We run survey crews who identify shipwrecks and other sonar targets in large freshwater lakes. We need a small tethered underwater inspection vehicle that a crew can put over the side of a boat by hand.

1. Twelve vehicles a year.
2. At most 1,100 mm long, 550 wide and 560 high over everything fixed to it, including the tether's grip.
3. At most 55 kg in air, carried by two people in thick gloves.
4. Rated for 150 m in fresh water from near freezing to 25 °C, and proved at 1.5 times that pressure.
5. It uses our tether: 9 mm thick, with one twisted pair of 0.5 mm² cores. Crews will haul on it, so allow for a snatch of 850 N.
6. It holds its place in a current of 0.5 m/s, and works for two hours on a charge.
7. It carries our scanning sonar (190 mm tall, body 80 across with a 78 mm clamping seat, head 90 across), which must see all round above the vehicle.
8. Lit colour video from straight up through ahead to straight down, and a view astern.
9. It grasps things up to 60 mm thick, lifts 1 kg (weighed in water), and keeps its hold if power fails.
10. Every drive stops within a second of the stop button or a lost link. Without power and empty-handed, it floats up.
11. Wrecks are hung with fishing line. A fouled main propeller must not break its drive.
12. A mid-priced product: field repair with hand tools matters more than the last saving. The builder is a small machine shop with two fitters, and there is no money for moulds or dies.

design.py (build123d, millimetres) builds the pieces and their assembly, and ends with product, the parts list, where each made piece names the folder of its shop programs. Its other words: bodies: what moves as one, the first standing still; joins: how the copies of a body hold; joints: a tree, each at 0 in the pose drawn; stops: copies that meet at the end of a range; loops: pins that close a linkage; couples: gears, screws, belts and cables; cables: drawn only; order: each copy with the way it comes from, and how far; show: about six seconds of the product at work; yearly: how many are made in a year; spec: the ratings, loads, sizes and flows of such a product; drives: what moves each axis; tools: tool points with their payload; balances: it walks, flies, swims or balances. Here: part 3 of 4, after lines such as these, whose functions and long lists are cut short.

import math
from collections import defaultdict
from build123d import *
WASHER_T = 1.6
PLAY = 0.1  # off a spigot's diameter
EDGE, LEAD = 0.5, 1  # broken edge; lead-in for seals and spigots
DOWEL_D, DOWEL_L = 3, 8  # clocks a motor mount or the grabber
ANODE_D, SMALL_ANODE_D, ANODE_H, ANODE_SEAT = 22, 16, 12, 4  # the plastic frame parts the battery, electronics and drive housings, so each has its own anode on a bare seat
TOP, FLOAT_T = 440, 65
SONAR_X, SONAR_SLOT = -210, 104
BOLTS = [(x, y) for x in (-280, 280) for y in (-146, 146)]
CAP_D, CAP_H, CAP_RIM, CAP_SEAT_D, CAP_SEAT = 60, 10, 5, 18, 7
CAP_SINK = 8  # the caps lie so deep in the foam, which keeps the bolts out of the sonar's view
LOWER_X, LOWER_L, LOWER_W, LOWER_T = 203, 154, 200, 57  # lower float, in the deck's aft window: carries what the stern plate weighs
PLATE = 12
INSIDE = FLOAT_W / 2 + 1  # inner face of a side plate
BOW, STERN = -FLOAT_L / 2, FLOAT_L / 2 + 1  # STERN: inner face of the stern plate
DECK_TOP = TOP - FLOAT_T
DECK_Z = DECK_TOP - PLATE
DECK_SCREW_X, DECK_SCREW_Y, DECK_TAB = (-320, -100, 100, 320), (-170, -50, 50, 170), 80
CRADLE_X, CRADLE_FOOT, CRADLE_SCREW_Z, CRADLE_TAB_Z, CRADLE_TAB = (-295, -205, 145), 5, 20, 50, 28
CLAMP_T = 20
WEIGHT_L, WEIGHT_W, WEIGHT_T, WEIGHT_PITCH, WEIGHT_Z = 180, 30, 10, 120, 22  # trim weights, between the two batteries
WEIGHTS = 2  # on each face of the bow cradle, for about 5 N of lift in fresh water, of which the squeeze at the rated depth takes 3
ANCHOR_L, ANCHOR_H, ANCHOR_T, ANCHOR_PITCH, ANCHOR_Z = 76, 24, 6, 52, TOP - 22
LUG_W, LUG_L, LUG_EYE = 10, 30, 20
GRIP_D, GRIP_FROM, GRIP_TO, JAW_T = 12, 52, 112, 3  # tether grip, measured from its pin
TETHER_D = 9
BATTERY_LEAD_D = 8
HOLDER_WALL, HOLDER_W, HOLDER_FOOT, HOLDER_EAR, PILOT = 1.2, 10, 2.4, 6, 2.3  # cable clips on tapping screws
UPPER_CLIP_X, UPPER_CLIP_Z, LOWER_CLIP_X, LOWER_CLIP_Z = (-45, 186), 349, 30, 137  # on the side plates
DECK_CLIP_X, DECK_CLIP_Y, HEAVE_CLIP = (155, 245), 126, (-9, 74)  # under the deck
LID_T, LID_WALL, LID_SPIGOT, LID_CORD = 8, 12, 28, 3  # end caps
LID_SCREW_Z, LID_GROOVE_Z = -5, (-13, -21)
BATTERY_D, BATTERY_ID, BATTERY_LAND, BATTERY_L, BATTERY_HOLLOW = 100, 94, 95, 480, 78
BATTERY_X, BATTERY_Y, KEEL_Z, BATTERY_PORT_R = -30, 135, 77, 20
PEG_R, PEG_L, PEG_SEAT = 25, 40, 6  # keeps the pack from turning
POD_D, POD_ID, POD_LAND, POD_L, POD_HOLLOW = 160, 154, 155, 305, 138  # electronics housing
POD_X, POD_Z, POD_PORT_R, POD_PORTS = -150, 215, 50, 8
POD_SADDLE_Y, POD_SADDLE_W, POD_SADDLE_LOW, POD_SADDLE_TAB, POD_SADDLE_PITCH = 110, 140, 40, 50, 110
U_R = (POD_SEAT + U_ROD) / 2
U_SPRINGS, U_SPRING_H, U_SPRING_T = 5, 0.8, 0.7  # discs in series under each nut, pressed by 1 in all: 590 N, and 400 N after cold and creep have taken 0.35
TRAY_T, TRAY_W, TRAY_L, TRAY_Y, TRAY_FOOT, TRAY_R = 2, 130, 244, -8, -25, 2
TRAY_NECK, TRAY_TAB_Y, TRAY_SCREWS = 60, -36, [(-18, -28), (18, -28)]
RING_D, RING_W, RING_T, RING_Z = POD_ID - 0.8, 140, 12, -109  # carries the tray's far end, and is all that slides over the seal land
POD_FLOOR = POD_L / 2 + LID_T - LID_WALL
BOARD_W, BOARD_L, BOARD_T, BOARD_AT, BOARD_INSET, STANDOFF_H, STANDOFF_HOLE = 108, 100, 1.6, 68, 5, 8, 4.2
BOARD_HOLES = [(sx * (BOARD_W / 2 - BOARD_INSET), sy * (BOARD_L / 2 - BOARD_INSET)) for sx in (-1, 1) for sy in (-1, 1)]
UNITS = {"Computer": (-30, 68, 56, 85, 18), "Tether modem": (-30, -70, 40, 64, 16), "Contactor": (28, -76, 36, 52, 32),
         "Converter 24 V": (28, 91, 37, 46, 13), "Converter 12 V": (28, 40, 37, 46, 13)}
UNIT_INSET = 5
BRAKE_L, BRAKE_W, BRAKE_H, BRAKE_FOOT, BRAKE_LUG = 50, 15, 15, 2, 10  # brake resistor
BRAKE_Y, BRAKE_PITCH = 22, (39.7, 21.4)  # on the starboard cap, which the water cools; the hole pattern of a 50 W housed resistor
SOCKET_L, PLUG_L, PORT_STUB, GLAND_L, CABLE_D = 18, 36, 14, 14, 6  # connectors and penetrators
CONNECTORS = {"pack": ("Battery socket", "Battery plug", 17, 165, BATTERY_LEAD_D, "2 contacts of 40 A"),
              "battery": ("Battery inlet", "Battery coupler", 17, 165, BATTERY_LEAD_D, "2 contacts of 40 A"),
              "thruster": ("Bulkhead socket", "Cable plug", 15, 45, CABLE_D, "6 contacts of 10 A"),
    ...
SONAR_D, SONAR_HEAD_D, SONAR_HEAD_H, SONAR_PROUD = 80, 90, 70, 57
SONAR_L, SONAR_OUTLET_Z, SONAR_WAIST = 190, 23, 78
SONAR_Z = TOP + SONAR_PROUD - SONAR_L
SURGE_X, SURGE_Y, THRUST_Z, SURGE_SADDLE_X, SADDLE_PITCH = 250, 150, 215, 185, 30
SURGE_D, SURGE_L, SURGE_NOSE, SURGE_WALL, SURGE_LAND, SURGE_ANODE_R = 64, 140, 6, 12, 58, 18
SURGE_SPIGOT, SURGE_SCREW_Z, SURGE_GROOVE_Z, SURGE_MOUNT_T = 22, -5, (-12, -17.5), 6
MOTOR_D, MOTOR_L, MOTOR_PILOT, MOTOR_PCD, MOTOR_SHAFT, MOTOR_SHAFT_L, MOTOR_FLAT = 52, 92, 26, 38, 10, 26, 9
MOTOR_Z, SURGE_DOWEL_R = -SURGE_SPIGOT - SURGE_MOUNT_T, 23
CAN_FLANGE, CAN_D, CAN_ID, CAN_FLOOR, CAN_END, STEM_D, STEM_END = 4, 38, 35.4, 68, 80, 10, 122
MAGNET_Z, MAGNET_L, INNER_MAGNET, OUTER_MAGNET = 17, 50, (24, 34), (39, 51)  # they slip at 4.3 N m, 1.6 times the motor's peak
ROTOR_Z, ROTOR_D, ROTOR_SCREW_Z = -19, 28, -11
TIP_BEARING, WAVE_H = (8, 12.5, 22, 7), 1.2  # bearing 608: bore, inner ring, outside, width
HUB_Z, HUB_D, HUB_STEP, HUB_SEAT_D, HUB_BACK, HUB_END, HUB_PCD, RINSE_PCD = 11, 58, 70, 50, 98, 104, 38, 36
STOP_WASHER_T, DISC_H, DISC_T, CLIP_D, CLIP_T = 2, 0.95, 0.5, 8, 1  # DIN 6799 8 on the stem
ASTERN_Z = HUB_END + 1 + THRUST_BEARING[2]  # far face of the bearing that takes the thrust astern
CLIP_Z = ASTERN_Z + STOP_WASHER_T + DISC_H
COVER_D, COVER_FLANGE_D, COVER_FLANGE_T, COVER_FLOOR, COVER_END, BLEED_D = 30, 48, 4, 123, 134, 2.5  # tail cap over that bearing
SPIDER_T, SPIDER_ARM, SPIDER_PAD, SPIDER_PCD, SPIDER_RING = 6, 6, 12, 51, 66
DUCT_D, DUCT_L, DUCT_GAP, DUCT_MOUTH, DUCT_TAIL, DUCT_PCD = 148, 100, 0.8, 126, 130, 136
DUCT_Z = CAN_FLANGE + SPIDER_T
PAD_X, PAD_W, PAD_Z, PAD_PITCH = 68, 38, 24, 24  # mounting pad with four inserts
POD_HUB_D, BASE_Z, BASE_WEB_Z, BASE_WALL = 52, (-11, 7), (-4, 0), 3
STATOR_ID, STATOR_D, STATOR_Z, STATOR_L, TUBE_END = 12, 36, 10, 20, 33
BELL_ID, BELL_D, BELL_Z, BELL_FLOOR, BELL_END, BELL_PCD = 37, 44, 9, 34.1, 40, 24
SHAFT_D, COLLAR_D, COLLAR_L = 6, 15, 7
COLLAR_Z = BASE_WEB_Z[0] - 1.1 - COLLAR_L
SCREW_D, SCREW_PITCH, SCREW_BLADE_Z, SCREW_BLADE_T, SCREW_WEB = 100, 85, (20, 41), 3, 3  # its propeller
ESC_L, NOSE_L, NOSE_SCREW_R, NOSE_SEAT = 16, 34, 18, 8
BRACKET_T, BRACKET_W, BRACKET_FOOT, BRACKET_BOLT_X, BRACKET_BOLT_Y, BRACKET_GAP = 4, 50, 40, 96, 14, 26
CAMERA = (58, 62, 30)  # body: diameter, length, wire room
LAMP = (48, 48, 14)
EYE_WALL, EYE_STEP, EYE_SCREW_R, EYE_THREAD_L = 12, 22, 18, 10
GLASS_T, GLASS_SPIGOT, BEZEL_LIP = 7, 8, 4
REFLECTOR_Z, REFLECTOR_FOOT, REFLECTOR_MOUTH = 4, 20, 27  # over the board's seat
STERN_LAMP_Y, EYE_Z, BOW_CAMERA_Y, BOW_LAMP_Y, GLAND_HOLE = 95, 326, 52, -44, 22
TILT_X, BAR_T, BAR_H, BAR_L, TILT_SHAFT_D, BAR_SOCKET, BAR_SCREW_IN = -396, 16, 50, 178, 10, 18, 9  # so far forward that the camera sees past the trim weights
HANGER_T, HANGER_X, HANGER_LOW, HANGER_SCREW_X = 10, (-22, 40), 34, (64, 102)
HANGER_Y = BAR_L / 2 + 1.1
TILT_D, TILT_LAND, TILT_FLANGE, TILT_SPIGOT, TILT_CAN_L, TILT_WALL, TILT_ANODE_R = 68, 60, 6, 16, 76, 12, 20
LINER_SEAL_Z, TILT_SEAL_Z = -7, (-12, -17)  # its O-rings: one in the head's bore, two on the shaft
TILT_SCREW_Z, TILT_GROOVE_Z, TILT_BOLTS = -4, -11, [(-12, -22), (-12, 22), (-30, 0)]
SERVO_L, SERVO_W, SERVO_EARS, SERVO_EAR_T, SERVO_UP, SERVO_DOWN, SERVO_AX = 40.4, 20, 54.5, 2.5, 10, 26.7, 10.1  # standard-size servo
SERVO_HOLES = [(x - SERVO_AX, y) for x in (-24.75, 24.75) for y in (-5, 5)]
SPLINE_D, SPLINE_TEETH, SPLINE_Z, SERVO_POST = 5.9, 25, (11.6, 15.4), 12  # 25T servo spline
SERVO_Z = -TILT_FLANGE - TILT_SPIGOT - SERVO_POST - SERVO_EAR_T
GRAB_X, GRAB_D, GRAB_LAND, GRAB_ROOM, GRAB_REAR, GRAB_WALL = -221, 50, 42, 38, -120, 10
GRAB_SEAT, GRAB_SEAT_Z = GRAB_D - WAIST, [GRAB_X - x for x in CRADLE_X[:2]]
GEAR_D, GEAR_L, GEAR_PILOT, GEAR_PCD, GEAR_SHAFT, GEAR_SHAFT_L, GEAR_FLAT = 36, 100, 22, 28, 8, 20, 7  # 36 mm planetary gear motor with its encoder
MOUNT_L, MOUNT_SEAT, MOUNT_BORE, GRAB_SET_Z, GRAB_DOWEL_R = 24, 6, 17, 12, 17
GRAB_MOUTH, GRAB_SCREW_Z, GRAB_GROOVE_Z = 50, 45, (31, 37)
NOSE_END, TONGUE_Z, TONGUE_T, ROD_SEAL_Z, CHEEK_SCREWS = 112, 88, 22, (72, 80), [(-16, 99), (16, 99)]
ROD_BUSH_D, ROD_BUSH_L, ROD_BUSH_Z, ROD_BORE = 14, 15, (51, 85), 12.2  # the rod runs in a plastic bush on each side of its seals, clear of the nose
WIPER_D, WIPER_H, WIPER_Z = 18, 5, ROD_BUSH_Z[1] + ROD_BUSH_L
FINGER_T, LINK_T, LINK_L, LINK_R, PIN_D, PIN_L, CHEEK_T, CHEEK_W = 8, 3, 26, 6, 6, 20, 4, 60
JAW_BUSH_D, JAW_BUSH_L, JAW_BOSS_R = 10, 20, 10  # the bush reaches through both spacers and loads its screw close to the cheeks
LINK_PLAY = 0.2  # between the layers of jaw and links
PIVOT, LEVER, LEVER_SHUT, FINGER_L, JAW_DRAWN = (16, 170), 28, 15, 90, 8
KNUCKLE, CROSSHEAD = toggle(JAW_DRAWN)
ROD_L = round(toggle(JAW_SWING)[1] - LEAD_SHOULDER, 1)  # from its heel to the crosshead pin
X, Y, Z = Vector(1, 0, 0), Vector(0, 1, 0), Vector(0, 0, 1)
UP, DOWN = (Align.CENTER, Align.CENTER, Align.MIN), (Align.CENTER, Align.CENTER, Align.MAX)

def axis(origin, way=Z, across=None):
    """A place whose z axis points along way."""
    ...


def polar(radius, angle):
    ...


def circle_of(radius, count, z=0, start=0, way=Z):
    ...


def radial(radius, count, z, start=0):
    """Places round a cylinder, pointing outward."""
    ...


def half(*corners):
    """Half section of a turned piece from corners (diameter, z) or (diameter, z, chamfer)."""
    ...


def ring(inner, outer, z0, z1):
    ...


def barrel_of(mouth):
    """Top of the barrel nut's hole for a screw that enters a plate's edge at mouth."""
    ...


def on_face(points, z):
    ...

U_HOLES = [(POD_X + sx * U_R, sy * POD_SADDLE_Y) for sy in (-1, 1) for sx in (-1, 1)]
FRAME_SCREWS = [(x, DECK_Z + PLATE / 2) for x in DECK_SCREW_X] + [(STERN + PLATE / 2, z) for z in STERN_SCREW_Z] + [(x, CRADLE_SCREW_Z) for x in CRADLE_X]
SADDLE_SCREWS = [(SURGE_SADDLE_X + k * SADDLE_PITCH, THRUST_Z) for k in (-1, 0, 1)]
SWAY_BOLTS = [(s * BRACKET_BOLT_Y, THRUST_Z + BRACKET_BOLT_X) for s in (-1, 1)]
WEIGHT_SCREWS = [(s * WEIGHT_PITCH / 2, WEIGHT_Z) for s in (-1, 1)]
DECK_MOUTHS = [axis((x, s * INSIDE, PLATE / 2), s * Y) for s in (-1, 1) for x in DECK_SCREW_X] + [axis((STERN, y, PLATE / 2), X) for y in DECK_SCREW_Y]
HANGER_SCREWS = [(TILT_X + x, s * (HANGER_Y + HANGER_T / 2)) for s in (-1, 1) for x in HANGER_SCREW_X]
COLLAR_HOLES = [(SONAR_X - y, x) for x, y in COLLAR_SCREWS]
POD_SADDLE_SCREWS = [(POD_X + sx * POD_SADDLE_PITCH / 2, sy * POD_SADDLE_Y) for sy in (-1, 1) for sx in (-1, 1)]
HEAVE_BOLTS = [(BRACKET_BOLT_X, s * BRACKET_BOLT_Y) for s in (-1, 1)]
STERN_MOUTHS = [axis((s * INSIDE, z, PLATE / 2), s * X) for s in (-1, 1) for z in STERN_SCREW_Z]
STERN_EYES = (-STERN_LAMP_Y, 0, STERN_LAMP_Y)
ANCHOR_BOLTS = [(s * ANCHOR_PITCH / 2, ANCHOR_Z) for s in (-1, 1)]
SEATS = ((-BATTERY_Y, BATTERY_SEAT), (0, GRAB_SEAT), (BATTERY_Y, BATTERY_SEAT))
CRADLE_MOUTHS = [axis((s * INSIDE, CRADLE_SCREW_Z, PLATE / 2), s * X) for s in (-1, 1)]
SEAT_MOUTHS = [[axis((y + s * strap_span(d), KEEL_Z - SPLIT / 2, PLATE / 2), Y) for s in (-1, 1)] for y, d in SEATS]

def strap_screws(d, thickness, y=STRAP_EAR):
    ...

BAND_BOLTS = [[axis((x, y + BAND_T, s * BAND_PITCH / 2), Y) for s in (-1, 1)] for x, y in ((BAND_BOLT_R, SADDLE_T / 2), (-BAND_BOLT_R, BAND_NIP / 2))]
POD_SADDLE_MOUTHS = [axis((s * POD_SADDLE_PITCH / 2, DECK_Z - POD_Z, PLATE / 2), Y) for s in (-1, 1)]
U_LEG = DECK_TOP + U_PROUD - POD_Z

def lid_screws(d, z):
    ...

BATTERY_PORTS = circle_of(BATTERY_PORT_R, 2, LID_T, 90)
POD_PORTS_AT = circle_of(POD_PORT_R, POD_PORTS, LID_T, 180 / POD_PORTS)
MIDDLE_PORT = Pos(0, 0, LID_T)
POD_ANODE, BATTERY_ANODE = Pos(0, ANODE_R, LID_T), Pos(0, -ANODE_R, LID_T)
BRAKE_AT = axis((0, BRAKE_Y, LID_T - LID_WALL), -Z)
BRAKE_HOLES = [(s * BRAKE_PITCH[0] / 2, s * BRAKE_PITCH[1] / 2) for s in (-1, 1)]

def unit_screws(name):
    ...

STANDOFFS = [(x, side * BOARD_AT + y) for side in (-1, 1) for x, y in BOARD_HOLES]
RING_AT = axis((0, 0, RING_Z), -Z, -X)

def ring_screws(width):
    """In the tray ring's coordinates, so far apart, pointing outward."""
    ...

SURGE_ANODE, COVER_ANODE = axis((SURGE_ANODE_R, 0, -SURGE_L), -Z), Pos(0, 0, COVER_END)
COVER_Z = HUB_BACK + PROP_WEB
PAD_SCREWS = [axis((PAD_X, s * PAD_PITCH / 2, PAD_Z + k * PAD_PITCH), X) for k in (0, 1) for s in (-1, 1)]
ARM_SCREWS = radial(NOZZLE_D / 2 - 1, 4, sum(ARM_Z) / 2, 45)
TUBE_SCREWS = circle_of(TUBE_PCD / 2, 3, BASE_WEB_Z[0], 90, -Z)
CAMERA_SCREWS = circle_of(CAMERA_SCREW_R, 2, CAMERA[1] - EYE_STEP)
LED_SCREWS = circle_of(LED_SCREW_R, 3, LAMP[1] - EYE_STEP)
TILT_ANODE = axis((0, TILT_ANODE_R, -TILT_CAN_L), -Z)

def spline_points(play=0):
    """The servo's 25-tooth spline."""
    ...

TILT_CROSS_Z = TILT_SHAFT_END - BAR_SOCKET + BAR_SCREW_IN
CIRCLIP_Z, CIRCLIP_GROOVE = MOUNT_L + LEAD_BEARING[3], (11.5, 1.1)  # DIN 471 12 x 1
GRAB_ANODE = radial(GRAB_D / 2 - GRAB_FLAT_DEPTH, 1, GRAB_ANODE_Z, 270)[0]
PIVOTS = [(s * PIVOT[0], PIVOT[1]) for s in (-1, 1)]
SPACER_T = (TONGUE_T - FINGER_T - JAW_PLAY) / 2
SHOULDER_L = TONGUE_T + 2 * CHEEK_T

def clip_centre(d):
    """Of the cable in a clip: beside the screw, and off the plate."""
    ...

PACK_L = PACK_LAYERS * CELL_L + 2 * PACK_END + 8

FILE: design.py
def make_servo_output():
    with BuildPart() as output:
        with BuildSketch(Plane.XY.offset(SPLINE_Z[0])):
            Polygon(*spline_points(), align=None)
        extrude(amount=SPLINE_Z[1] - SPLINE_Z[0])
        with Locations((0, 0, SPLINE_Z[0])):
            Cylinder(SPLINE_D / 2 + 0.1, 2, align=DOWN)
    return output.part


HEAD_Z, SONAR_OUTLET = SONAR_L - SONAR_HEAD_H, 45


def make_sonar_body():
    with BuildPart() as body:
        revolve(half((0, 0), (SONAR_D, 0, 3), (SONAR_D, HEAD_Z), (10.2, HEAD_Z), (10.2, HEAD_Z - 10), (0, HEAD_Z - 10)), Axis.Z)
        revolve(ring(SONAR_D - 1.5, SONAR_D + 1, 12, 13), Axis.Z, mode=Mode.SUBTRACT)  # seam of the end cap
        revolve(ring(SONAR_WAIST, SONAR_D + 1, DECK_Z - CLAMP_T - SONAR_Z - PLAY, DECK_Z - SONAR_Z + PLAY), Axis.Z, mode=Mode.SUBTRACT)  # seat of the clamp
        with Locations(*radial(SONAR_D / 2 - 2, 1, SONAR_OUTLET_Z, SONAR_OUTLET)):
            Cylinder(7, GLAND_L + 2, align=UP)
    return body.part


def make_sonar_hood():
    with BuildPart() as hood:
        revolve(half((SONAR_D - 6, HEAD_Z), (SONAR_HEAD_D, HEAD_Z, LEAD), (SONAR_HEAD_D, SONAR_L), (0, SONAR_L), (0, SONAR_L - 6), (SONAR_D - 6, SONAR_L - 6)), Axis.Z)
        fillet(hood.edges().group_by(Axis.Z)[-1], 3)
    return hood.part


def make_sonar_transducer():
    with BuildPart() as transducer:
        with Locations((0, 0, HEAD_Z - 10)):
            Cylinder(5, 30, align=UP)
        with Locations((0, 0, HEAD_Z + 20)):
            Box(14, 62, 30, align=UP)
    return transducer.part


# ---- Where each copy stands, and in what order it is fitted
# Screws in metal threads, set screws too, go in with thread locker, and O-rings with grease. Dowels are m6 in H7, and each is also shut in at both ends.
# Motors, servo, cameras and lamps have their cable on before they are housed. It is led out through the port, the housing slides along it, the Penetrator
# is threaded on and tightened, and its plug is spliced on last: nothing is joined or twisted inside. With the cap nut slack, a housing slides back for repair.
places, bodies, joins = defaultdict(list), defaultdict(list), []


def xyz(vector):
    return [round(v, 4) + 0.0 for v in Vector(vector)]


class Bench:
    """Pieces that are put together in turn, in coordinates of their own."""

    def __init__(self, name, at=Location(), body="frame"):
        self.name, self.at, self.body, self.steps = name, at, body, []

    def point(self, *spot):
        return (self.at * Pos(*spot)).position

    def way(self, direction):
        return self.point(*direction) - self.point(0, 0, 0)

    def copy(self, piece, spot=Location(), body=None):
        places[piece].append(self.at * spot)
        name = f"{piece}-{len(places[piece])}"
        bodies[body or self.body].append(name)
        return name

    def step(self, names, way, travel):
        step = {"put": list(names)}
        if self.steps:
            step |= {"from": xyz(self.way(way)), "travel": travel}
        self.steps.append(step)

    def put(self, piece, *spots, way=None, travel=50, body=None, join=None):
        """Each copy comes from way, or else down its own z axis; join: (the piece that holds it, how)."""
        names, batches = [], defaultdict(list)
        for spot in spots or [Location()]:
            names.append(self.copy(piece, spot, body))
            batches[tuple(xyz(way or Plane(spot).z_dir))].append(names[-1])
        for direction, batch in batches.items():
            self.step(batch, direction, travel)
        if join:
            joins.extend([name, *join] for name in names)
        return names[0] if len(names) == 1 else names

    def barrels(self, plate, spot, mouths):
        """Barrel nuts for the screws that enter a plate's edge."""
        self.put("Barrel nut", *[spot * barrel_of(mouth) for mouth in mouths], travel=20, join=(plate, "press"))

    def fit(self, other, way=Z, travel=100):
        self.steps.append({"group": other.name, "steps": other.steps})
        step = {"put": ["@" + other.name]}
        if len(self.steps) > 1:
            step |= {"from": xyz(self.way(way)), "travel": travel}
        self.steps.append(step)

    def aside(self, name, spot=Location(), body=None):
        return Bench(f"{self.name} {name}", self.at * spot, body or self.body)


def heights(*levels):
    return [Pos(0, 0, z) for z in levels]


def flipped(z, x=0, y=0):
    return axis((x, y, z), -Z)


def connect(bench, spot, service):
    socket = bench.put(CONNECTORS[service][0], spot, travel=20)
    bench.put(CONNECTORS[service][1], spot, travel=20, join=(socket, "press"))  # pushed on, and kept by its threaded sleeve


def guard(bench, piece, spot, body=None):
    """An anode and its screw."""
    bench.put(piece, spot, travel=15, body=body)
    bench.put("Cap screw M4x10", spot * Pos(0, 0, ANODE_SEAT), travel=20, body=body)


def cable_clips(bench, piece, *spots):
    bench.put(piece, *spots, travel=15)
    bench.put("Tapping screw", *[spot * Pos(0, 0, HOLDER_FOOT) for spot in spots], travel=20)

def surge_thruster(name, side, propeller):
    unit = Bench(name, axis((SURGE_X, side * SURGE_Y, THRUST_Z), X, Z))
    turning = name + " propeller"
    drive = unit.aside("drive")
    motor = [drive.copy("Surge motor", Pos(0, 0, MOTOR_Z)), drive.copy("Surge motor shaft", Pos(0, 0, MOTOR_Z), turning)]
    drive.step(motor, Z, 0)
    plate = drive.put("Motor plate", Pos(0, 0, MOTOR_Z))
    drive.put("Sunk screw M4x12", *circle_of(MOTOR_PCD / 2, 4, -SURGE_SPIGOT, 45))
    drive.put("Dowel 3x8", Pos(SURGE_DOWEL_R, 0, -SURGE_SPIGOT - DOWEL_L / 2), join=(plate, "press"))
    dry = drive.aside("rotor")  # its bearing is pressed on over the anvil, before it goes on the motor's shaft
    rotor = dry.put("Magnet rotor", body=turning)
    magnet = dry.put("Inner magnet ring", Pos(0, 0, MAGNET_Z), travel=60, body=turning, join=(rotor, "glue"))
    rings = [dry.copy("Tip bearing inner ring", Pos(0, 0, CAN_FLOOR), turning), dry.copy("Tip bearing outer ring", Pos(0, 0, CAN_FLOOR))]
    dry.step(rings, Z, 20)
    joins.append([rings[0], rotor, "press"])
    drive.fit(dry, Z, 50)
    drive.put("Set screw M5x8", *radial(MOTOR_FLAT - MOTOR_SHAFT / 2 + 8, 1, ROTOR_SCREW_Z), body=turning)
    unit.put("Coupling can")  # the bearing's outer ring slides in it, against the wave washer
    unit.put("O-ring 54.5x2", *heights(*SURGE_GROOVE_Z), way=-Z, travel=20)
    unit.put("Wave washer", Pos(0, 0, CAN_FLOOR + TIP_BEARING[3]), way=-Z, travel=110)
    unit.fit(drive, -Z, 110)
    unit.put("Surge housing", way=-Z, travel=140)  # over the motor, which is spread with heat paste
    unit.put("Sunk screw M3x8", *radial(SURGE_D / 2, 3, SURGE_SCREW_Z, 60), travel=15)
    unit.put("Penetrator", flipped(-SURGE_L))
    guard(unit, "Small anode", SURGE_ANODE)
    unit.put("Spider", Pos(0, 0, CAN_FLANGE), travel=120)
    unit.put("Sunk screw M4x12", *circle_of(SPIDER_PCD / 2, 3, DUCT_Z), travel=120)
    race = [unit.copy("Thrust bearing shaft washer", Pos(0, 0, CAN_END)), unit.copy("Thrust bearing balls", Pos(0, 0, CAN_END), turning)]
    unit.step(race, Z, 50)
    wet = unit.aside("wet end", body=turning)
    hub = wet.put("Magnet hub")
    joins.append([wet.put("Outer magnet ring", Pos(0, 0, MAGNET_Z), way=-Z, travel=60, join=(hub, "glue")), magnet, "magnet"])  # drives through the can, without touching
    wet.put("Hub bush", way=-Z, join=(hub, "press"))
    wet.put("Bush 10x12x15", Pos(0, 0, HUB_END), join=(hub, "press"))
    unit.fit(wet, Z, 120)
    race = [unit.copy("Thrust bearing shaft washer", flipped(ASTERN_Z)), unit.copy("Thrust bearing balls", flipped(ASTERN_Z), turning)]
    unit.step(race, Z, 50)
    unit.put("Stop washer", Pos(0, 0, ASTERN_Z))  # its thickness is chosen so that the disc spring presses both races with 160 N, more than the thrust astern
    unit.put("Disc spring", Pos(0, 0, CLIP_Z - DISC_H))
    unit.put("E-clip", Pos(0, 0, CLIP_Z), way=X, travel=15)
    unit.put(propeller, travel=60, body=turning)
    unit.put("Tail cap", body=turning)
    unit.put("Cap screw M4x16", *circle_of(HUB_PCD / 2, 3, COVER_Z + COVER_FLANGE_T), body=turning)
    guard(unit, "Anode", COVER_ANODE, turning)  # for hub and propeller, which the ceramic and plastic bearings part from the housing
    unit.put("Surge nozzle", Pos(0, 0, DUCT_Z), travel=140)
    unit.put("Cap screw M5x20", *circle_of(DUCT_PCD / 2, 6, CAN_FLANGE, 30, -Z))
    unit.motor = motor
    return unit


def flooded_thruster(name, at, row):
    """row: which rows of the bracket's holes it hangs on."""
    unit = Bench(name, at)
    turning = name + " propeller"
    core = unit.aside("motor")
    base = core.put("Thruster base")
    core.put("Insert M3", *circle_of(NOSE_SCREW_R, 2, BASE_Z[0], way=-Z), join=(base, "press"))  # knurled, and melted in
    tube = core.put("Stator tube")
    core.put("Button screw M3x8", *TUBE_SCREWS)
    core.put("Bush 6x8x6", flipped(BASE_WEB_Z[0]), join=(tube, "press"))
    stator = core.put("Stator", Pos(0, 0, STATOR_Z), join=(tube, "glue"))
    core.put("Bush 6x8x6", Pos(0, 0, TUBE_END), join=(tube, "press"))
    rotor = core.aside("rotor", body=turning)
    bell = rotor.put("Magnet bell")
    rotor.put("Rotor shaft", travel=60, join=(bell, "glue"))  # retaining compound: the bell drives the propeller, the shaft only carries it
    rotor.put("Flooded propeller")
    rotor.put("Cap screw M3x8", *circle_of(BELL_PCD / 2, 2, BELL_END + SCREW_WEB))
    core.fit(rotor)
    core.put("Shaft collar", Pos(0, 0, COLLAR_Z), way=-Z, body=turning)
    core.put("Set screw M3x4", *radial(SHAFT_D / 2 + 4, 1, COLLAR_Z + COLLAR_L / 2, 90), body=turning)
    core.put("Thruster controller", Pos(0, 0, BASE_Z[0]), way=-Z)
    core.put("Nose cone", flipped(BASE_Z[0] - ESC_L))
    core.put("Cap screw M3x30", *circle_of(NOSE_SCREW_R, 2, BASE_Z[0] - ESC_L - NOSE_SEAT, way=-Z))
    nozzle = unit.put("Flooded nozzle")
    unit.put("Insert M4", *PAD_SCREWS, join=(nozzle, "press"))  # knurled, and melted in
    unit.fit(core, -Z)
    unit.put("Tapping screw", *ARM_SCREWS)
    unit.put("Thruster bracket", Pos(0, 0, -row * PAD_PITCH), way=X)
    unit.put("Button screw M4x10", *[screw * Pos(0, 0, BRACKET_T) for screw in PAD_SCREWS])
    unit.motor = [stator, bell]
    return unit


def eye(name, at, kind, body="frame", bezel=None):
    """A camera or a lamp, from its rear face."""
    unit, title, length = Bench(name, at, body), "Camera" if kind is CAMERA else "Lamp", kind[1]
    unit.put(title + " body")
    unit.put("Penetrator", flipped(0))
    unit.put("Camera module" if kind is CAMERA else "Lamp board", Pos(0, 0, length - EYE_STEP))
    unit.put("Button screw M3x6", *[screw * Pos(0, 0, BOARD_T) for screw in (CAMERA_SCREWS if kind is CAMERA else LED_SCREWS)])
    if kind is LAMP:
        unit.put("Lamp reflector", Pos(0, 0, length - EYE_STEP + REFLECTOR_Z))
    pane = unit.aside("window")
    pane.put(title + " window", Pos(0, 0, length))
    pane.put("O-ring 42x2" if kind is CAMERA else "O-ring 32x2", Pos(0, 0, length - GLASS_SPIGOT / 2), way=-Z, travel=10)
    unit.fit(pane, Z, 20)
    unit.put(bezel or title + " bezel", Pos(0, 0, length))
    return unit


def lid(unit, name, spot, piece, seal):
    cap = unit.aside(name, spot)
    cap.piece = cap.put(piece)
    cap.put(seal, *heights(*LID_GROOVE_Z), way=-Z, travel=20, join=(cap.piece, "press"))  # stretched onto the groove's floor
    return cap


def close(unit, cap, side, d, length, travel=50):
    unit.fit(cap, side * Z, travel)
    unit.put("Button screw M3x8", *lid_screws(d, side * (length / 2 + LID_SCREW_Z)), travel=15)


def battery(name, side):
    unit = Bench(name, axis((BATTERY_X, side * BATTERY_Y, KEEL_Z), -X, -Y))
    unit.put("Battery tube")
    rear = lid(unit, "rear cap", axis((0, 0, -BATTERY_L / 2), -Z, -X), "Battery rear cap", "O-ring 89x3")
    rear.put("Dowel 6x40", flipped(LID_T - LID_WALL + PEG_SEAT, 0, PEG_R), join=(rear.piece, "press"))
    rear.put("Relief valve", MIDDLE_PORT)
    guard(rear, "Anode", BATTERY_ANODE)
    close(unit, rear, -1, BATTERY_D, BATTERY_L)
    cells = unit.aside("pack")
    pack = cells.put("Battery pack")
    cells.put("Battery pad", Pos(0, 0, PACK_L / 2), flipped(-PACK_L / 2), join=(pack, "glue"))  # self-adhesive; the caps squeeze them by a third
    unit.fit(cells, Z, BATTERY_L)
    front = lid(unit, "front cap", Pos(0, 0, BATTERY_L / 2), "Battery front cap", "O-ring 89x3")
    front.put("Vent plug", BATTERY_PORTS[1])
    connect(front, BATTERY_PORTS[0], "pack")
    close(unit, front, 1, BATTERY_D, BATTERY_L)
    return unit


BOARD_Y = TRAY_Y - TRAY_T + STANDOFF_H
POWER_AT, CONTROL_AT = (axis((0, BOARD_Y, side * BOARD_AT), Y, X) for side in (-1, 1))
SERVICES = {-1: ("thruster", "lamp", "isolator", "lamp", "battery", "grabber", "tether", "thruster"),
            1: ("lamp", "thruster", "sonar", "servo", "battery", "camera", "camera", "thruster")}
ISOLATOR_PORT, BATTERY_PORT, TETHER_PORT = (SERVICES[-1].index(service) for service in ("isolator", "battery", "tether"))
BRAKE_IN_POD = Pos(0, 0, POD_L / 2) * BRAKE_AT


def load_tray(rack):
    rack.put("Brake resistor", BRAKE_IN_POD)  # on heat paste
    rack.put("Cap screw M3x8", *[BRAKE_IN_POD * hole for hole in on_face(BRAKE_HOLES, BRAKE_FOOT)])
    tray = rack.put("Tray", way=-Z)
    rack.put("Clinch nut M3", *[RING_AT * screw * flipped(0) for screw in ring_screws(TRAY_W - 2 * TRAY_T)], travel=10, join=(tray, "press"))
    rack.put("Standoff", *[axis((x, TRAY_Y - TRAY_T, z), Y) for x, z in STANDOFFS], way=-Y, join=(tray, "press"))  # self-clinching
    rack.put("Button screw M4x8", *[flipped(POD_FLOOR - TRAY_T, x, y) for x, y in TRAY_SCREWS], travel=POD_L)
    for name, (across, along, *_) in UNITS.items():
        rack.put(name, axis((across, TRAY_Y - TRAY_T, along), -Y, X))
    rack.put("Button screw M3x6", *[axis((x, TRAY_Y, z), Y) for name in UNITS for x, z in unit_screws(name)])
    for piece, spot in (("Power board", POWER_AT), ("Control board", CONTROL_AT)):
        rack.put(piece, spot)
        rack.put("Button screw M3x6", *[spot * hole for hole in on_face(BOARD_HOLES, BOARD_T)])
    rack.put("Tray ring", RING_AT, travel=20)
    rack.put("Button screw M3x10", *[RING_AT * screw for screw in ring_screws(RING_W)], travel=15)


def electronics():
    unit = Bench("electronics", axis((POD_X, 0, POD_Z), Y, -X))
    unit.put("Electronics tube")
    for side, middle in ((1, "Vent plug"), (-1, "Depth sensor")):
        cap = lid(unit, middle.lower() + " cap", axis((0, 0, side * POD_L / 2), side * Z, side * X), "Electronics cap", "O-ring 149x3")
        cap.put(middle, MIDDLE_PORT)
        guard(cap, "Anode", POD_ANODE)
        for k in range(POD_PORTS):  # counted from aft over the top
            connect(cap, POD_PORTS_AT[k if side < 0 else POD_PORTS // 2 - 1 - k], SERVICES[side][k])
        if side > 0:
            cap.at = unit.at  # the tray is drawn about the housing's middle
            load_tray(cap)
        close(unit, cap, side, POD_D, POD_L, POD_L if side > 0 else 50)
    return unit


def tilt_unit():
    """From the drive's outer face, along the shaft."""
    unit = Bench("tilt", axis((TILT_X, HANGER_Y + HANGER_T, EYE_Z), -Y, -X))
    can = Pos(-SERVO_AX, 0, -TILT_FLANGE)
    head = unit.put("Tilt head", can)
    unit.put("O-ring 56x2", can * Pos(0, 0, TILT_GROOVE_Z), way=-Z, travel=10)
    seal = unit.aside("seal")
    seal.put("Seal bush", join=(head, "press"))
    seal.put("O-ring 15x1.5", Pos(0, 0, LINER_SEAL_Z), way=-Z, travel=20)
    seal.put("O-ring 10x1.5", *heights(*TILT_SEAL_Z), way=-Z, travel=20)
    unit.fit(seal, Z, 30)
    unit.put("Servo post", *[flipped(-TILT_FLANGE - TILT_SPIGOT, x, y) for x, y in SERVO_HOLES])
    unit.motor = [unit.copy("Servo", Pos(0, 0, SERVO_Z)), unit.copy("Servo output", Pos(0, 0, SERVO_Z), "tilt")]
    unit.step(unit.motor, -Z, 30)
    unit.put("Cap screw M3x8", *[flipped(SERVO_Z, x, y) for x, y in SERVO_HOLES])
    unit.put("Tilt shaft", body="tilt")
    unit.put("Tilt can", can, way=-Z, travel=80)
    unit.put("Sunk screw M3x8", *[can * screw for screw in radial(TILT_D / 2, 3, TILT_SCREW_Z)], travel=15)
    unit.put("Penetrator", can * flipped(-TILT_CAN_L))
    guard(unit, "Small anode", can * TILT_ANODE)
    hanger = unit.put("Tilt hanger", Rot(0, 0, 180))
    unit.put("Sunk screw M4x16", *on_face(TILT_BOLTS, HANGER_T))
    unit.put("Bush 10x12x10", Pos(0, 0, HANGER_T), join=(hanger, "press"))
    bar = Bench("tilt bar", axis((TILT_X, 0, EYE_Z), -X, Y), "tilt")
    bar.put("Tilt bar")
    for name, kind, y in (("bow camera", CAMERA, BOW_CAMERA_Y), ("bow lamp", LAMP, BOW_LAMP_Y)):
        bar.fit(eye(name, bar.at * Pos(y, 0, BAR_T / 2), kind, "tilt"), Z, 30)
        bar.put("Cap screw M4x25", *[flipped(-BAR_T / 2, y, s * EYE_SCREW_R) for s in (-1, 1)])
    span = 2 * HANGER_Y + HANGER_T
    unit.fit(bar, Z, 30)
    unit.put("Idler pin", flipped(span + HANGER_T), way=Z, body="tilt")
    unit.put("Cap screw M4x12", *[axis((-BAR_T / 2, 0, z), -X) for z in (TILT_CROSS_Z, span + HANGER_T - TILT_CROSS_Z)], travel=15, body="tilt")
    idler = unit.aside("idler")
    hanger = idler.put("Tilt hanger", Pos(0, 0, span) * Rot(0, 0, 180))
    idler.put("Bush 10x12x10", flipped(span), join=(hanger, "press"))
    unit.fit(idler, Z, 30)
    return unit


SIDES = {"starboard": Location(), "port": Rot(0, 0, 180)}


def grabber():
    unit = Bench("grabber", axis((GRAB_X, 0, KEEL_Z), -X, Y))
    unit.motor = [unit.copy("Grabber motor"), unit.copy("Grabber motor shaft", body="lead screw")]
    unit.step(unit.motor, Z, 0)
    mount = unit.put("Gear mount")
    unit.put("Cap screw M3x12", *circle_of(GEAR_PCD / 2, 4, MOUNT_SEAT, 45))
    unit.put("Dowel 3x8", Pos(0, GRAB_DOWEL_R, MOUNT_L - DOWEL_L / 2), join=(mount, "press"))
    spindle = unit.aside("spindle")  # its hub stands on the anvil while the bearing is pressed on, so that no force goes through the motor
    screw = spindle.put("Lead screw", body="lead screw")
    rings = [spindle.copy("Screw bearing inner ring", Pos(0, 0, MOUNT_L), "lead screw"), spindle.copy("Screw bearing outer ring", Pos(0, 0, MOUNT_L))]
    spindle.step(rings, Z, 50)
    joins.append([rings[0], screw, "press"])
    spindle.put("Circlip", Pos(0, 0, CIRCLIP_Z), body="lead screw")
    unit.fit(spindle, Z, 50)
    unit.put("Set screw M4x5", *radial(GEAR_FLAT - GEAR_SHAFT / 2 + 5, 1, GRAB_SET_Z), body="lead screw")
    nose = unit.aside("nose")
    head = nose.put("Grabber nose")
    nose.put("Dowel 3x8", *radial((GRAB_SEAT - DOWEL_L) / 2, 1, GRAB_SEAT_Z[0], 90), travel=15, join=(head, "press"))
    nose.put("O-ring 38x2", *heights(*GRAB_GROOVE_Z), way=-Z, travel=20)
    nose.put("O-ring 12x2", *heights(*ROD_SEAL_Z))
    for z, way in zip(ROD_BUSH_Z, (-Z, Z)):
        nose.put("Bush 12x14x15", Pos(0, 0, z), way=way, join=(head, "press"))
    nose.put("Rod wiper", Pos(0, 0, WIPER_Z), travel=20, join=(head, "press"))
    guard(nose, "Small anode", GRAB_ANODE)
    unit.fit(nose)
    unit.put("Grabber housing", way=-Z, travel=160)
    unit.put("Sunk screw M4x12", *radial(GRAB_D / 2, 3, GRAB_SCREW_Z, 90), travel=15)
    unit.put("Penetrator", flipped(GRAB_REAR))
    rod = unit.put("Pushrod", Pos(0, 0, CROSSHEAD - ROD_L), travel=90, body="pushrod")
    flat = lambda x, y, z: axis((x, y, z), -Y, X)  # lies in the plane of the jaws
    unit.put("Dowel 6x20", flat(0, PIN_L / 2, CROSSHEAD), body="pushrod", join=(rod, "press"))
    swing = math.degrees(math.atan2(KNUCKLE[1] - CROSSHEAD, KNUCKLE[0]))
    # Each jaw has a link above and a link below, so that nothing twists the rod: the starboard pair lies inside the port pair
    inner, outer = FINGER_T / 2 + LINK_PLAY, FINGER_T / 2 + 2 * LINK_PLAY + LINK_T
    for (side, turn), out, (links, spacers) in zip(SIDES.items(), (Y, -Y), ((inner, outer), (outer, inner))):
        finger = unit.aside(side + " jaw", turn, side + " jaw")
        jaw = finger.put("Jaw", flat(PIVOT[0], FINGER_T / 2, PIVOT[1]) * Rot(0, 0, -JAW_DRAWN))
        finger.put("Bush 8x10x20", flat(PIVOT[0], JAW_BUSH_L / 2, PIVOT[1]), join=(jaw, "press"))
        finger.put("Dowel 6x20", flat(KNUCKLE[0], PIN_L / 2, KNUCKLE[1]), join=(jaw, "press"))
        on_knuckle = [axis((KNUCKLE[0], s * spacers, KNUCKLE[1]), s * Y) for s in (-1, 1)]
        if spacers < links:
            finger.put("Link spacer", *on_knuckle, travel=15)
        finger.put("Toggle link", flat(0, links + LINK_T, CROSSHEAD) * Rot(0, 0, swing), way=Y, body=f"{side} link 1")
        unit.fit(finger, out, 30)
        unit.put("Toggle link", turn * flat(0, -links, CROSSHEAD) * Rot(0, 0, swing), way=-out, body=f"{side} link 2")
        if spacers > links:
            unit.put("Link spacer", *[turn * spot for spot in on_knuckle], travel=15, body=side + " jaw")
    unit.put("Jaw spacer", *[flat(x, SPACER_T - TONGUE_T / 2, z) for x, z in PIVOTS], travel=15)
    unit.put("Cheek", flat(0, -TONGUE_T / 2, 0))
    unit.put("Jaw spacer", *[flat(x, TONGUE_T / 2, z) for x, z in PIVOTS], way=Y)
    unit.put("Cheek", flat(0, SHOULDER_L / 2, 0), way=Y)
    unit.put("Cap screw M5x40", *[flat(x, -SHOULDER_L / 2, z) for x, z in CHEEK_SCREWS])
    unit.put("Shoulder screw", *[flat(x, SHOULDER_L / 2, z) for x, z in PIVOTS])
    unit.put("Lock nut M5", *[axis((x, SHOULDER_L / 2, z), Y) for x, z in CHEEK_SCREWS])
    unit.put("Lock nut M6", *[axis((x, SHOULDER_L / 2, z), Y) for x, z in PIVOTS])
    return unit


def clamp(bench, piece, spot, d, thickness, screw):
    """A strap over what it grips, drawn down by two screws."""
    bench.put(piece, spot, way=Plane(spot).y_dir, travel=d)
    bench.put(screw, *[spot * place for place in strap_screws(d, thickness)])


rov = Bench("vehicle")
surge = {"starboard": surge_thruster("starboard surge", 1, "Right propeller"), "port": surge_thruster("port surge", -1, "Left propeller")}
heave = flooded_thruster("heave", axis((0, 0, DECK_Z - BRACKET_GAP), -Z, X), 0)
sway = flooded_thruster("sway", axis((0, BRACKET_GAP + PAD_PITCH - INSIDE, THRUST_Z), Y, Z), 1)
batteries = {"starboard": battery("starboard battery", 1), "port": battery("port battery", -1)}
pod, tilt, claw = electronics(), tilt_unit(), grabber()
sonar = Bench("sonar", Pos(SONAR_X, 0, SONAR_Z))
sonar.motor = [sonar.copy("Sonar body"), sonar.copy("Sonar transducer", body="sonar")]
sonar.step(sonar.motor + [sonar.copy("Sonar hood")], Z, 0)

# The deck, with all that hangs from it
DECK_AT = Pos(0, 0, DECK_Z)
deck = rov.put("Deck", DECK_AT)
rov.put("Flanged insert", *[flipped(DECK_Z, x, y) for x, y in BOLTS], join=(deck, "press"))
rov.barrels(deck, DECK_AT, DECK_MOUTHS)
cable_clips(rov, "Cable clip", axis((*HEAVE_CLIP, DECK_Z), -Z, X), *[axis((x, DECK_CLIP_Y, DECK_Z), -Z, -Y) for x in DECK_CLIP_X])
cable_clips(rov, "Tether clip", *[axis((x, -DECK_CLIP_Y, DECK_Z), -Z, Y) for x in DECK_CLIP_X])
rov.fit(sonar, -Z, SONAR_L)
COLLAR_AT = axis((SONAR_X, 0, DECK_Z - CLAMP_T), Z, Y)
rov.put("Sonar collar", COLLAR_AT, way=X)
rov.put("Sunk screw M6x25", *on_face(COLLAR_HOLES, DECK_TOP))
clamp(rov, "Sonar strap", COLLAR_AT, SONAR_WAIST, CLAMP_T, "Flange screw M6x30")
rov.fit(heave, -Z)
rov.put("Sunk screw M6x25", *on_face(HEAVE_BOLTS, DECK_TOP))
rov.put("Lock nut M6", *[flipped(DECK_Z - BRACKET_T, x, y) for x, y in HEAVE_BOLTS])
rov.fit(tilt, -Z)
rov.put("Sunk screw M5x20", *on_face(HANGER_SCREWS, DECK_TOP))
for name, side in (("starboard", 1), ("port", -1)):
    rest = rov.aside(name + " saddle", axis((POD_X, side * POD_SADDLE_Y + PLATE / 2, POD_Z), -Y, X))
    rest.barrels(rest.put("Housing saddle"), Location(), POD_SADDLE_MOUTHS)
    rov.fit(rest, -Z, 50)
    rov.put("Sunk screw M6x40", *on_face([(x, y) for x, y in POD_SADDLE_SCREWS if y * side > 0], DECK_TOP))
rov.fit(pod, -Z)
rov.put("U-bolt", *[axis((POD_X, s * POD_SADDLE_Y, POD_Z), -Y, X) for s in (-1, 1)], way=-Z, travel=U_LEG + U_R)
rov.put("Large washer M6", *on_face(U_HOLES, DECK_TOP))
for k in range(U_SPRINGS):
    level = DECK_TOP + WASHER_T + k * U_SPRING_H
    rov.put("Clamp spring", *[flipped(level + U_SPRING_H, x, y) if k % 2 else Pos(x, y, level) for x, y in U_HOLES], way=Z)
rov.put("Lock nut M6", *on_face(U_HOLES, DECK_TOP + WASHER_T + U_SPRINGS * U_SPRING_H))  # one turn past finger tight

# The stern plate
stern = Bench("stern", axis((STERN, 0, 0), X, Y))
stern.barrels(stern.put("Stern plate"), Location(), STERN_MOUTHS)
for name, kind, y in zip(("port lamp", "stern camera", "starboard lamp"), (LAMP, CAMERA, LAMP), STERN_EYES):
    stern.fit(eye(name, stern.at * Pos(y, EYE_Z, PLATE), kind, bezel="Stern lamp bezel" if kind is LAMP else None), Z, 30)
    stern.put("Button screw M4x20", *[flipped(0, y, EYE_Z + s * EYE_SCREW_R) for s in (-1, 1)])
stern.put("Tether anchor", axis((0, ANCHOR_Z + ANCHOR_H / 2, PLATE), -Y, X), way=Z)
stern.put("Button screw M6x30", *on_face(ANCHOR_BOLTS, PLATE + ANCHOR_T))
stern.put("Washer M6", *[flipped(0, *spot) for spot in ANCHOR_BOLTS])
stern.put("Lock nut M6", *[flipped(-WASHER_T, *spot) for spot in ANCHOR_BOLTS])
stern.put("Tether grip", Pos(0, ANCHOR_Z, PLATE + LUG_EYE))
stern.put("Button screw M6x25", axis((LUG_W / 2 + JAW_T, ANCHOR_Z, PLATE + LUG_EYE), X))
stern.put("Lock nut M6", axis((-LUG_W / 2 - JAW_T, ANCHOR_Z, PLATE + LUG_EYE), -X))
rov.fit(stern, X)
rov.put("Flange screw M6x40", *[axis((STERN + PLATE, y, DECK_Z + PLATE / 2), X) for y in DECK_SCREW_Y])

# The keel: three cradles with the batteries and the grabber
keel = Bench("keel")
CRADLES = [axis((x - PLATE / 2, 0, 0), X, Y) for x in CRADLE_X]
STRAPPED = ((1,), (0, 1, 2), (0, 2))  # the seats that each cradle uses
cradles = [keel.aside(f"cradle {k}", spot) for k, spot in enumerate(CRADLES, 1)]
for rib, piece, seats in zip(cradles, ("Bow cradle", "Cradle", "Cradle"), STRAPPED):
    rib.barrels(rib.put(piece), Location(), CRADLE_MOUTHS + [mouth for seat in seats for mouth in SEAT_MOUTHS[seat]])
for k in range(WEIGHTS):
    cradles[0].put("Trim weight", flipped(-k * WEIGHT_T, 0, WEIGHT_Z), Pos(0, WEIGHT_Z, PLATE + k * WEIGHT_T), travel=20)
cradles[0].put("Cap screw M6x65", *[flipped(-WEIGHTS * WEIGHT_T, *spot) for spot in WEIGHT_SCREWS], travel=70)
cradles[0].put("Lock nut M6", *on_face(WEIGHT_SCREWS, PLATE + WEIGHTS * WEIGHT_T), travel=15)
keel.fit(batteries["starboard"])
keel.fit(cradles[1], -Z)
keel.fit(cradles[2], -Z)
keel.fit(batteries["port"])
keel.fit(claw)
keel.fit(cradles[0], -Z)
for spot, seats in zip(CRADLES, STRAPPED):
    for y, d in (SEATS[seat] for seat in seats):
        clamp(keel, "Grabber strap" if d == GRAB_SEAT else "Battery strap", spot * Pos(y, KEEL_Z, 0), d, PLATE, "Flange screw M6x40")

# The side plates close the frame
for name, side in (("starboard", 1), ("port", -1)):
    wall = Bench(name + " side")
    outside = lambda spots: [axis((x, side * (INSIDE + PLATE), z), side * Y) for x, z in spots]
    wall.put("Side plate", axis((0, side * (INSIDE + PLATE / 2) + PLATE / 2, 0), -Y, X))
    hung = lambda x, z, way: axis((x, side * INSIDE, z), -side * Y, way)
    cable_clips(wall, "Cable clip", *[hung(x, UPPER_CLIP_Z, -Z) for x in UPPER_CLIP_X], hung(LOWER_CLIP_X, LOWER_CLIP_Z, Z))
    cable_clips(wall, "Cable clip" if side > 0 else "Tether clip", hung(-LOWER_CLIP_X, LOWER_CLIP_Z, -Z))
    wall.put("Surge saddle", axis((SURGE_SADDLE_X, side * INSIDE, THRUST_Z), -side * Y, X))
    wall.put("Flange screw M6x30", *outside(SADDLE_SCREWS))
    upper, lower = (axis((SURGE_SADDLE_X, side * SURGE_Y, THRUST_Z), way * side * X, side * Y) for way in (1, -1))
    wall.put("Surge strap", lower, way=-Z)
    wall.fit(surge[name], Z)
    wall.put("Surge strap", upper, way=Z)
    for screw, spots in zip(("Cap screw M5x30", "Cap screw M5x16"), BAND_BOLTS):
        wall.put(screw, *[upper * spot for spot in spots])
        wall.put("Lock nut M5", *[lower * spot for spot in spots], travel=15)
    if side < 0:
        wall.fit(sway, Y)
        wall.put("Flange screw M6x25", *outside(SWAY_BOLTS))
        wall.put("Lock nut M6", *[axis((x, BRACKET_T - INSIDE, z), Y) for x, z in SWAY_BOLTS])
    rov.fit(wall, side * Y, 250)
    if side > 0:
        rov.fit(keel, -Y, 20)
    rov.put("Flange screw M6x40", *outside(FRAME_SCREWS))

# The float goes on last
buoyancy = Bench("float")
slab = buoyancy.put("Float", Pos(0, 0, DECK_TOP))
buoyancy.put("Lower float", Pos(LOWER_X, 0, DECK_TOP - LOWER_T), way=-Z, join=(slab, "glue"))
rov.fit(buoyancy, travel=140)
rov.put("Crush sleeve", *on_face(BOLTS, DECK_TOP), travel=70)
rov.put("Float cap", *on_face(BOLTS, TOP - CAP_SINK))
rov.put("Washer M8", *on_face(BOLTS, TOP - CAP_SINK + CAP_SEAT))
rov.put("Button screw M8x80", *on_face(BOLTS, TOP - CAP_SINK + CAP_SEAT + WASHER_T), travel=100)


# ---- Cables
BEND = 3.4  # radius of a cable's bends, in diameters
MAIN, HEAVY, MEDIUM, LIGHT = 4, 2.6, 1.8, 1.2  # thin-walled ETFE wire for 150 C, of 6, 2.5, 1 and 0.35 mm2


def lead(d, *corners, finish="black rubber", start=None):
    """A cable along straight runs with rounded corners; start: its first stations, if they lie on a moving body."""
    points = [Vector(corner) for corner in corners]
    stations = [(points[0], (points[1] - points[0]).normalized())]
    for before, corner, after in zip(points, points[1:], points[2:]):
        come, go = (corner - before).normalized(), (after - corner).normalized()
        reach = BEND * d * math.tan(math.radians(come.get_angle(go)) / 2)
        stations += [(corner - come * reach, come), (corner + go * reach, go)]
    stations.append((points[-1], (points[-1] - points[-2]).normalized()))
    return {"d": d, "finish": finish, "through": (start or []) + [["frame", xyz(spot), xyz(way)] for spot, way in stations]}


def pair(bench, d, *corners, finish="red rubber"):
    """A feed and its return, side by side; signal cores that run with them are left out"""
    stations = lead(1.3 * d, *[bench.point(*corner) for corner in corners])["through"]
    ways = [Vector(way) for _, _, way in stations]
    across = [Plane(origin=(0, 0, 0), z_dir=ways[0]).x_dir * (d + 0.2) / 2]
    for come, go in zip(ways, ways[1:]):
        across.append(across[-1] - (come + go) * (across[-1].dot(go) / (1 + come.dot(go))))
    return [{"d": d, "finish": colour, "through": [[body, xyz(Vector(spot) + side * step), way] for (body, spot, way), step in zip(stations, across)]}
            for side, colour in ((1, finish), (-1, "black rubber"))]


def port(side, k):
    """x and z of an electronics cap's connectors, counted from aft over the top."""
    x, z = polar(POD_PORT_R, (k + 0.5) * 360 / POD_PORTS)
    return POD_X + x, POD_Z + z


PLUG_Y = POD_L / 2 + LID_T + PLUG_L
LANE, UPPER_LANE = PLUG_Y + 22, PLUG_Y + 6  # runs along the side plates


def into(side, k, d=CABLE_D, spare=1.5):
    """The last two corners of a cable that ends in a cap's plug."""
    x, z = port(side, k)
    return (x, side * (PLUG_Y + BEND * d + spare), z), (x, side * (PLUG_Y - PLUG_L + SOCKET_L), z)


def eye_start(kind):
    return kind[1] - EYE_STEP

def tilt_lead(kind, y, *corners):
    """From the camera or lamp through the bar, then in a slack loop to the frame."""
    start = [["tilt", [TILT_X - BAR_T / 2 - eye_start(kind), y, EYE_Z], [1, 0, 0]], ["tilt", [TILT_X + BAR_T / 2, y, EYE_Z], [1, 0, 0]]]
    return lead(CABLE_D, (TILT_X + 52, y, EYE_Z - 62), *corners, start=start)


PACK_LOOP = [(0, -BATTERY_PORT_R), (31, -14), (31, 14), (0, BATTERY_PORT_R)]  # slack for drawing the cap


def battery_lead(unit, side):
    stub = BATTERY_L / 2 + LID_T - PORT_STUB
    loop = (PACK_L / 2 + stub) / 2
    z, y = KEEL_Z + BATTERY_PORT_R, side * BATTERY_Y
    face = BATTERY_X - BATTERY_L / 2 - LID_T
    tip = face - PLUG_L
    return [lead(BATTERY_LEAD_D, (face - SOCKET_L, y, z), (tip - 29, y, z), (tip - 29, y, z + 62), (-262, side * (PLUG_Y + 29), port(side, BATTERY_PORT)[1]), *into(side, BATTERY_PORT, BATTERY_LEAD_D)),
            *pair(unit, HEAVY, (0, -BATTERY_PORT_R, PACK_L / 2), *[(u, v, loop) for u, v in PACK_LOOP], (0, BATTERY_PORT_R, stub))]


def on_side(side, d, z, way, *stations):
    """Corners of a run through the clips of a side plate, which hold it over or under their screws."""
    beside, off = clip_centre(d)
    return [(x, side * (INSIDE - off), z + way * beside) for x in stations]


def under_deck(side, d):
    """Corners of a run from the stern through the deck's clips, and down to the lower clip of a side plate."""
    beside, off = clip_centre(d)
    return [(x, side * (DECK_CLIP_Y - beside), DECK_Z - off) for x in (290, 112)] + [(112, side * UPPER_LANE, 290), *on_side(side, d, LOWER_CLIP_Z, -1, 112, -90)]


def surge_lead(side):
    nose = SURGE_X - SURGE_L - GLAND_L - 23
    return lead(CABLE_D, (SURGE_X + MOTOR_Z - MOTOR_L, side * SURGE_Y, THRUST_Z), (nose, side * SURGE_Y, THRUST_Z), *on_side(side, CABLE_D, LOWER_CLIP_Z, 1, nose, -85), *into(side, 7))


def stern_lead(kind, y, *corners):
    return lead(CABLE_D, (STERN + PLATE + eye_start(kind), y, EYE_Z), (STERN - 26, y, EYE_Z), *corners)


ESC_SIDE = (0, -POD_HUB_D / 2, BASE_Z[0] - ESC_L / 2)
PIN_X = STERN + PLATE + LUG_EYE
outside_cables = [
    *battery_lead(batteries["starboard"], 1), *battery_lead(batteries["port"], -1),
    surge_lead(1), surge_lead(-1),
    lead(CABLE_D, heave.point(*ESC_SIDE), (0, 36, heave.point(*ESC_SIDE).Z), *[(0, y, DECK_Z - clip_centre(CABLE_D)[1]) for y in (58, UPPER_LANE - 10)], (-120, UPPER_LANE, 340), *into(1, 1)),
    lead(CABLE_D, sway.point(*ESC_SIDE), (-48, sway.point(*ESC_SIDE).Y, THRUST_Z), (-68, -LANE, port(-1, 0)[1]), *into(-1, 0)),
    stern_lead(LAMP, STERN_LAMP_Y, *on_side(1, CABLE_D, UPPER_CLIP_Z, -1, 270, -80), *into(1, 0)),
    stern_lead(LAMP, -STERN_LAMP_Y, *on_side(-1, CABLE_D, UPPER_CLIP_Z, -1, 270, -115), *into(-1, 1)),
    stern_lead(CAMERA, 0, *under_deck(1, CABLE_D), *into(1, 6)),
    tilt_lead(CAMERA, BOW_CAMERA_Y, (TILT_X + 52, BOW_CAMERA_Y, 148), (-245, LANE, 150), *into(1, 5)),
    tilt_lead(LAMP, BOW_LAMP_Y, (TILT_X + 52, BOW_LAMP_Y, 225), (-255, -LANE, 234), *into(-1, 3)),
    lead(CABLE_D, tilt.point(-SERVO_AX, 0, SERVO_Z - SERVO_DOWN), (TILT_X + SERVO_AX, LANE, EYE_Z), *into(1, 3)),
    lead(CABLE_D, sonar.point(*polar(SONAR_D / 2 + GLAND_L, SONAR_OUTLET), SONAR_OUTLET_Z), (SONAR_X + 50, 50, SONAR_Z + SONAR_OUTLET_Z), (SONAR_X + 50, LANE, SONAR_Z + SONAR_OUTLET_Z), *into(1, 2)),
    lead(CABLE_D, claw.point(0, 0, -GEAR_L), (-70, 0, KEEL_Z), (-70, -55, 105), (-186, -55, 122), (-193, -100, 134), (-193, -LANE, 133), *into(-1, 5, spare=2)),
    lead(TETHER_D, (790, -62, ANCHOR_Z), (712, -12, ANCHOR_Z), (610, 6, ANCHOR_Z), (PIN_X + GRIP_TO + 30, 0, ANCHOR_Z), (PIN_X + 20, 0, ANCHOR_Z), (PIN_X + 20, -40, 345), (PIN_X + 20, -50, 268),
         (305, -50, 268), *under_deck(-1, TETHER_D), *into(-1, TETHER_PORT, TETHER_D, 3), finish="#e6e2d2 rubber"),
]

# Plugs on the two boards, in the boards' own coordinates
POWER_PLUGS = {"port battery": (42, 22), "starboard battery": (42, -22), "contactor": (14, 0), "converters": (16, -40), "isolator": (35, -42), "signals": (16, 40), "brake": (-37, -44),
               "port surge": (-41, 31.5), "sway": (-41, 10.5), "heave": (-41, -10.5), "starboard surge": (-41, -31.5)}
CONTROL_PLUGS = {"supply": (-30, 42), "signals": (-6, 42), "computer": (26, 42), "coil": (46, 28), "grabber": (46, -1), "bow lamp": (46, -20),
                 "tilt": (30, -42), "sonar": (10, -42), "leak": (-10, -42), "starboard lamp": (-30, -42), "port lamp": (-46, 22), "depth": (-46, 2)}
STUB_Z = POD_L / 2 + LID_T - PORT_STUB


def down_to(board, plug, height):
    """Corners over and on a board's plug, in the housing."""
    x, y = (POWER_PLUGS if board is POWER_AT else CONTROL_PLUGS)[plug]
    spot = (board * Pos(x, y, BOARD_T)).position
    return (spot.X, height, spot.Z), tuple(spot)


def from_port(side, k, height=None, out=0.9):
    """Corners from a connector's inner end; one that lies under the tray first rises to height."""
    x, z = port(side, k) if k is not None else (POD_X, POD_Z)
    u, v = POD_X - x, z - POD_Z
    corners = [(u, v, side * STUB_Z), (u, v, side * (STUB_Z - 13))]
    return corners + [(out * u, height, side * (STUB_Z - 22))] if height else corners


def under(name, side, depth):
    """Corners into the end of a unit's case."""
    across, along, _, length, _ = UNITS[name]
    end = along + side * (length / 2 - 2 * UNIT_INSET)
    return (across, TRAY_Y - TRAY_T - depth, end + side * 14), (across, TRAY_Y - TRAY_T - depth, end)


def below(name, x, z):
    """Corners into the underside of a unit's case."""
    across, along, *_, height = UNITS[name]
    return (across + x, TRAY_Y - TRAY_T - height - 16, along + z), (across + x, TRAY_Y - TRAY_T - height, along + z)


def brake_wire(side, finish):
    """From the board's plug to one lug of the brake resistor."""
    lug = (BRAKE_IN_POD * Pos(side * (BRAKE_L / 2 + BRAKE_LUG - 2), 0, BRAKE_H / 2)).position
    over, foot = (Vector(corner) + side * MEDIUM * X for corner in down_to(POWER_AT, "brake", BRAKE_Y + 5))
    return lead(MEDIUM, *[pod.point(*corner) for corner in (foot, over, (over.X + 10, over.Y, 60), lug - 30 * Z, lug)], finish=finish)


SIGNAL = "grey rubber"
inside_cables = [
    pair(pod, HEAVY, *from_port(-1, BATTERY_PORT, 30), *down_to(POWER_AT, "port battery", 32)),
    pair(pod, HEAVY, *from_port(1, BATTERY_PORT, 22, 1.25), (58, 24, -10), *down_to(POWER_AT, "starboard battery", 36)),
    pair(pod, MEDIUM, *from_port(-1, 7, 24, 1.25), *down_to(POWER_AT, "port surge", 28)),
    pair(pod, MEDIUM, *from_port(1, 7, 22, 1.25), (-58, 24, 10), *down_to(POWER_AT, "starboard surge", 32)),
    pair(pod, MEDIUM, *from_port(-1, 0, 40), *down_to(POWER_AT, "sway", 40)),
    pair(pod, MEDIUM, *from_port(1, 1), *down_to(POWER_AT, "heave", 44)),
    pair(pod, LIGHT, *from_port(1, 0), *down_to(CONTROL_AT, "starboard lamp", 22), finish=SIGNAL),
    pair(pod, LIGHT, *from_port(1, 2), *down_to(CONTROL_AT, "sonar", 30), finish=SIGNAL),
    pair(pod, LIGHT, *from_port(1, 3), *down_to(CONTROL_AT, "tilt", 22), finish=SIGNAL),
    pair(pod, LIGHT, *from_port(-1, 1), (-25, 52, -20), *down_to(CONTROL_AT, "port lamp", 42), finish=SIGNAL),
    pair(pod, LIGHT, *from_port(-1, ISOLATOR_PORT), *down_to(POWER_AT, "isolator", 50)),
    pair(pod, LIGHT, *from_port(-1, 3, 46), (32, 48, -20), *down_to(CONTROL_AT, "bow lamp", 36), finish=SIGNAL),
    pair(pod, LIGHT, *from_port(-1, 5, 54), (18, 56, -20), *down_to(CONTROL_AT, "grabber", 32), finish=SIGNAL),
    pair(pod, LIGHT, (0, 0, -POD_FLOOR), *from_port(-1, None, 56)[1:], (-12, 56, -20), *down_to(CONTROL_AT, "depth", 30), finish=SIGNAL),
    pair(pod, LIGHT, *from_port(-1, TETHER_PORT), *under("Tether modem", -1, 11), finish=SIGNAL),
    pair(pod, LIGHT, *from_port(1, 6), *below("Computer", 0, 20), finish=SIGNAL),
    pair(pod, LIGHT, *from_port(1, 5), *below("Computer", 14, 20), finish=SIGNAL),
    pair(pod, LIGHT, *below("Tether modem", 0, 10)[::-1], *below("Computer", 0, -20), finish="blue rubber"),
    pair(pod, MAIN, *down_to(POWER_AT, "contactor", 34)[::-1], (22, 34, -3), (24, -26, -3), under("Contactor", 1, 16)[1]),
    pair(pod, LIGHT, *below("Contactor", -8, 8)[::-1], (4, -54, 2), (4, 26, 2), *down_to(CONTROL_AT, "coil", 26), finish=SIGNAL),
    pair(pod, LIGHT, *down_to(POWER_AT, "converters", 22)[::-1], (12, 22, -4), (14, -42, -4), *below("Converter 12 V", -8, 0)),
    pair(pod, LIGHT, *below("Converter 12 V", 8, 6)[::-1], *below("Converter 24 V", 8, -6)),
    pair(pod, LIGHT, *below("Converter 12 V", -8, 9)[::-1], *below("Computer", 14, -8)),
    pair(pod, LIGHT, *below("Computer", -14, -20)[::-1], *below("Tether modem", -12, 10)),
    pair(pod, MEDIUM, *below("Converter 24 V", -8, 0)[::-1], (6, -46, 60), (-6, -46, 3), (-8, 22, 3), *down_to(CONTROL_AT, "supply", 22)),
    pair(pod, LIGHT, under("Computer", -1, 12)[1], (-30, -22, 0), (-30, 32, 0), *down_to(CONTROL_AT, "computer", 32), finish=SIGNAL),
    pair(pod, LIGHT, *down_to(CONTROL_AT, "leak", 18)[::-1], (-16, 18, -3), (-16, 3 - POD_ID / 2, -3), finish=SIGNAL),
    pair(pod, LIGHT, *down_to(POWER_AT, "signals", 42)[::-1], *down_to(CONTROL_AT, "signals", 42), finish=SIGNAL),
    [brake_wire(-1, "red rubber"), brake_wire(1, "black rubber")],
]
phase_wires = [lead(MEDIUM, unit.point(x, -NOSE_SCREW_R, BASE_Z[0]), unit.point(x, -NOSE_SCREW_R, 1), unit.point(x, -STATOR_D / 2 + 3, STATOR_Z - 2.5), finish=colour + " rubber")
               for unit in (heave, sway) for x, colour in ((-2, "red"), (0, "yellow"), (2, "blue"))]
